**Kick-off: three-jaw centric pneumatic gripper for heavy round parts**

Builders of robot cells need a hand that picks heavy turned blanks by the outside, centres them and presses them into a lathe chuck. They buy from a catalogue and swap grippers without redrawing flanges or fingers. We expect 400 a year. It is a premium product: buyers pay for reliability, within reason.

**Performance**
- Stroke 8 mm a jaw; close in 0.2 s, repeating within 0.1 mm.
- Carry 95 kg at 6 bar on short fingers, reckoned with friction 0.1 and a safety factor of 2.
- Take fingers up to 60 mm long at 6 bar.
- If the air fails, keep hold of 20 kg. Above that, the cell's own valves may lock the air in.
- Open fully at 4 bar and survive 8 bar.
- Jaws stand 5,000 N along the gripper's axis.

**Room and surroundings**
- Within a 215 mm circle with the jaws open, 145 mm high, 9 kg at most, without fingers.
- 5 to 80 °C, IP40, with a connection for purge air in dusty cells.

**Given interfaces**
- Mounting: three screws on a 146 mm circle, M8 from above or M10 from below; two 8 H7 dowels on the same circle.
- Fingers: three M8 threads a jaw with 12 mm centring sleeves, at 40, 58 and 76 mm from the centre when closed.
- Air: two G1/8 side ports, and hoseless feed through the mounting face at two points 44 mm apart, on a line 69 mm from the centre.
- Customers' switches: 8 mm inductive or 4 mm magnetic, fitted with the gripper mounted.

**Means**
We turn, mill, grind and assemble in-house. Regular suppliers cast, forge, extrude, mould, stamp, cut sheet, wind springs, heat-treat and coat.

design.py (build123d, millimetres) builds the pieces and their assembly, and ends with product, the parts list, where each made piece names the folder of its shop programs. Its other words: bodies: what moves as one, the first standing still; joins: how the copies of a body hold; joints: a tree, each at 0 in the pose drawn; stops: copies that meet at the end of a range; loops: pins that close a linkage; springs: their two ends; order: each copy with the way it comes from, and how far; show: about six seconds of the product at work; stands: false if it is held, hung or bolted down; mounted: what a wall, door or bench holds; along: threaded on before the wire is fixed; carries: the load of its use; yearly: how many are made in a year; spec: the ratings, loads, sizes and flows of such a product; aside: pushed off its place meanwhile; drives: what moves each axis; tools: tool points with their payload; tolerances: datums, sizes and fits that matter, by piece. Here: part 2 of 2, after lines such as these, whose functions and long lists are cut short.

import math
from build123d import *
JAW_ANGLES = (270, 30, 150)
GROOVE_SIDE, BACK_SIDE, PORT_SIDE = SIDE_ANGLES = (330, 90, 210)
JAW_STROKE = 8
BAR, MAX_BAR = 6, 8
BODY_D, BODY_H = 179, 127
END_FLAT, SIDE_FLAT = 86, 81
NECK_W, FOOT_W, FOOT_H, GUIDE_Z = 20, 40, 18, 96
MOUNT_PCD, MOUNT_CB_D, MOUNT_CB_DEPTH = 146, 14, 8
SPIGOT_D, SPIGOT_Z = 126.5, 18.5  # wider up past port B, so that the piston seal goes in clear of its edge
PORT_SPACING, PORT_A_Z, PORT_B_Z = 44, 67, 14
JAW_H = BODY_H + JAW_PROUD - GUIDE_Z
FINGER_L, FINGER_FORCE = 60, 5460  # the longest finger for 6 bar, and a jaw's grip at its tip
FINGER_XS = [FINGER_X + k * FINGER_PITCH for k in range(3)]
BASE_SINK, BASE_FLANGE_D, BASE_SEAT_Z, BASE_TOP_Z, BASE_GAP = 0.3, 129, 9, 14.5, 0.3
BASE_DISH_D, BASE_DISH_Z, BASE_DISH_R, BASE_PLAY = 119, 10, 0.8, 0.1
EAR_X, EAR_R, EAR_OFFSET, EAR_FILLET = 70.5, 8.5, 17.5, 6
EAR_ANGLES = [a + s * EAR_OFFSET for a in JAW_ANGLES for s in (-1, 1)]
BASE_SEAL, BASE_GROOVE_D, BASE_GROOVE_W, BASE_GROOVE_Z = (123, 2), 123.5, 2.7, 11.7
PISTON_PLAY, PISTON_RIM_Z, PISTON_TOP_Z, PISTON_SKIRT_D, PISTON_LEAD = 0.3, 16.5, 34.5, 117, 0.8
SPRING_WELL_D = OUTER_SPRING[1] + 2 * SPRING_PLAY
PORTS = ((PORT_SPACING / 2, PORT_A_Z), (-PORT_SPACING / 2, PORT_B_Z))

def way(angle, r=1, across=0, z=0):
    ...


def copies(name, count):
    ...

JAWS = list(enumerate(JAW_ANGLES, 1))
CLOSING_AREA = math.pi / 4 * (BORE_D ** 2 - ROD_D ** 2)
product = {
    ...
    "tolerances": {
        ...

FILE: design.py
        "Base cover": {"general": "ISO 2768-mK", "datums": [way(EAR_ANGLES[0], EAR_X + 6, 0, BASE_SEAT_Z), [(SPIGOT_D - BASE_PLAY) / 2, 0, BASE_SEAT_Z + 1]],
                       "features": [{"at": [(SPIGOT_D - BASE_PLAY) / 2, 0, BASE_SEAT_Z + 1], "size": "h8"},
                                    {"at": [BASE_GROOVE_D / 2, 0, BASE_GROOVE_Z], "size": "h9", "ra": 1.6}, {"at": [SPRING_WELL_D / 2, 0, BASE_DISH_Z], "place": 0.05}]},
    },
    "carries": [{"on": copies("Base jaw", 3), "newtons": 5000}],
    "spec": {
        "grams": 8000, "size": [BODY_D, END_FLAT + SIDE_FLAT, GUIDE_Z + JAW_H], "ip": 40, "celsius": [5, 80],
        "grease": "hooks and guides: MoS2 high-pressure paste, friction 0.06 at most; bore, rod and seals: pneumatic grease for NBR",
        # Longer fingers run on less pressure, so that their moment on the jaw's top stays the same
        "fingers": {"bar": BAR, "longest": FINGER_L, "newton_metres": round(FINGER_FORCE * FINGER_L / 1000, -1)},
        "mates": [["Housing-1", "G1/8"], ["Housing-1", f"PCD {MOUNT_PCD}"], ["Housing-1", "M10"], ["Base jaw-1", "M8"]],
        "work": [{"drive": "piston", "by": "fluid", "out": "jaw 1", "travel": JAW_STROKE, "newtons": 6230, "rated": round(CLOSING_AREA * BAR / 10)}],
        # The hardest grip, at 8 bar with the jaws nearly open; and the longest finger
        "loads": [{"in": "Housing-1", "bar": MAX_BAR}, *[{"on": f"Base jaw-{k}", "newtons": 8760, "way": way(a), "at": way(a, FINGER_XS[1], 0, GUIDE_Z + JAW_H)} for k, a in JAWS],
                  {"on": "Base jaw-1", "newtons": FINGER_FORCE, "way": way(JAW_ANGLES[0]), "at": way(JAW_ANGLES[0], FINGER_XS[1], 0, GUIDE_Z + JAW_H + FINGER_L)}],
        "flows": [{"of": "air", "bar": MAX_BAR, "in": way(PORT_SIDE, SIDE_FLAT - 2, *PORTS[0]), "out": way(PORT_SIDE, SPRING_WELL_D / 2 + 5, 0, PORT_A_Z), "bore": 4},
                  {"of": "air", "bar": MAX_BAR, "in": way(PORT_SIDE, SIDE_FLAT - 2, *PORTS[1]), "out": way(PORT_SIDE, BASE_DISH_D / 2 + 1, 0, (BASE_TOP_Z + PISTON_RIM_Z) / 2), "bore": 4}],
    },
}
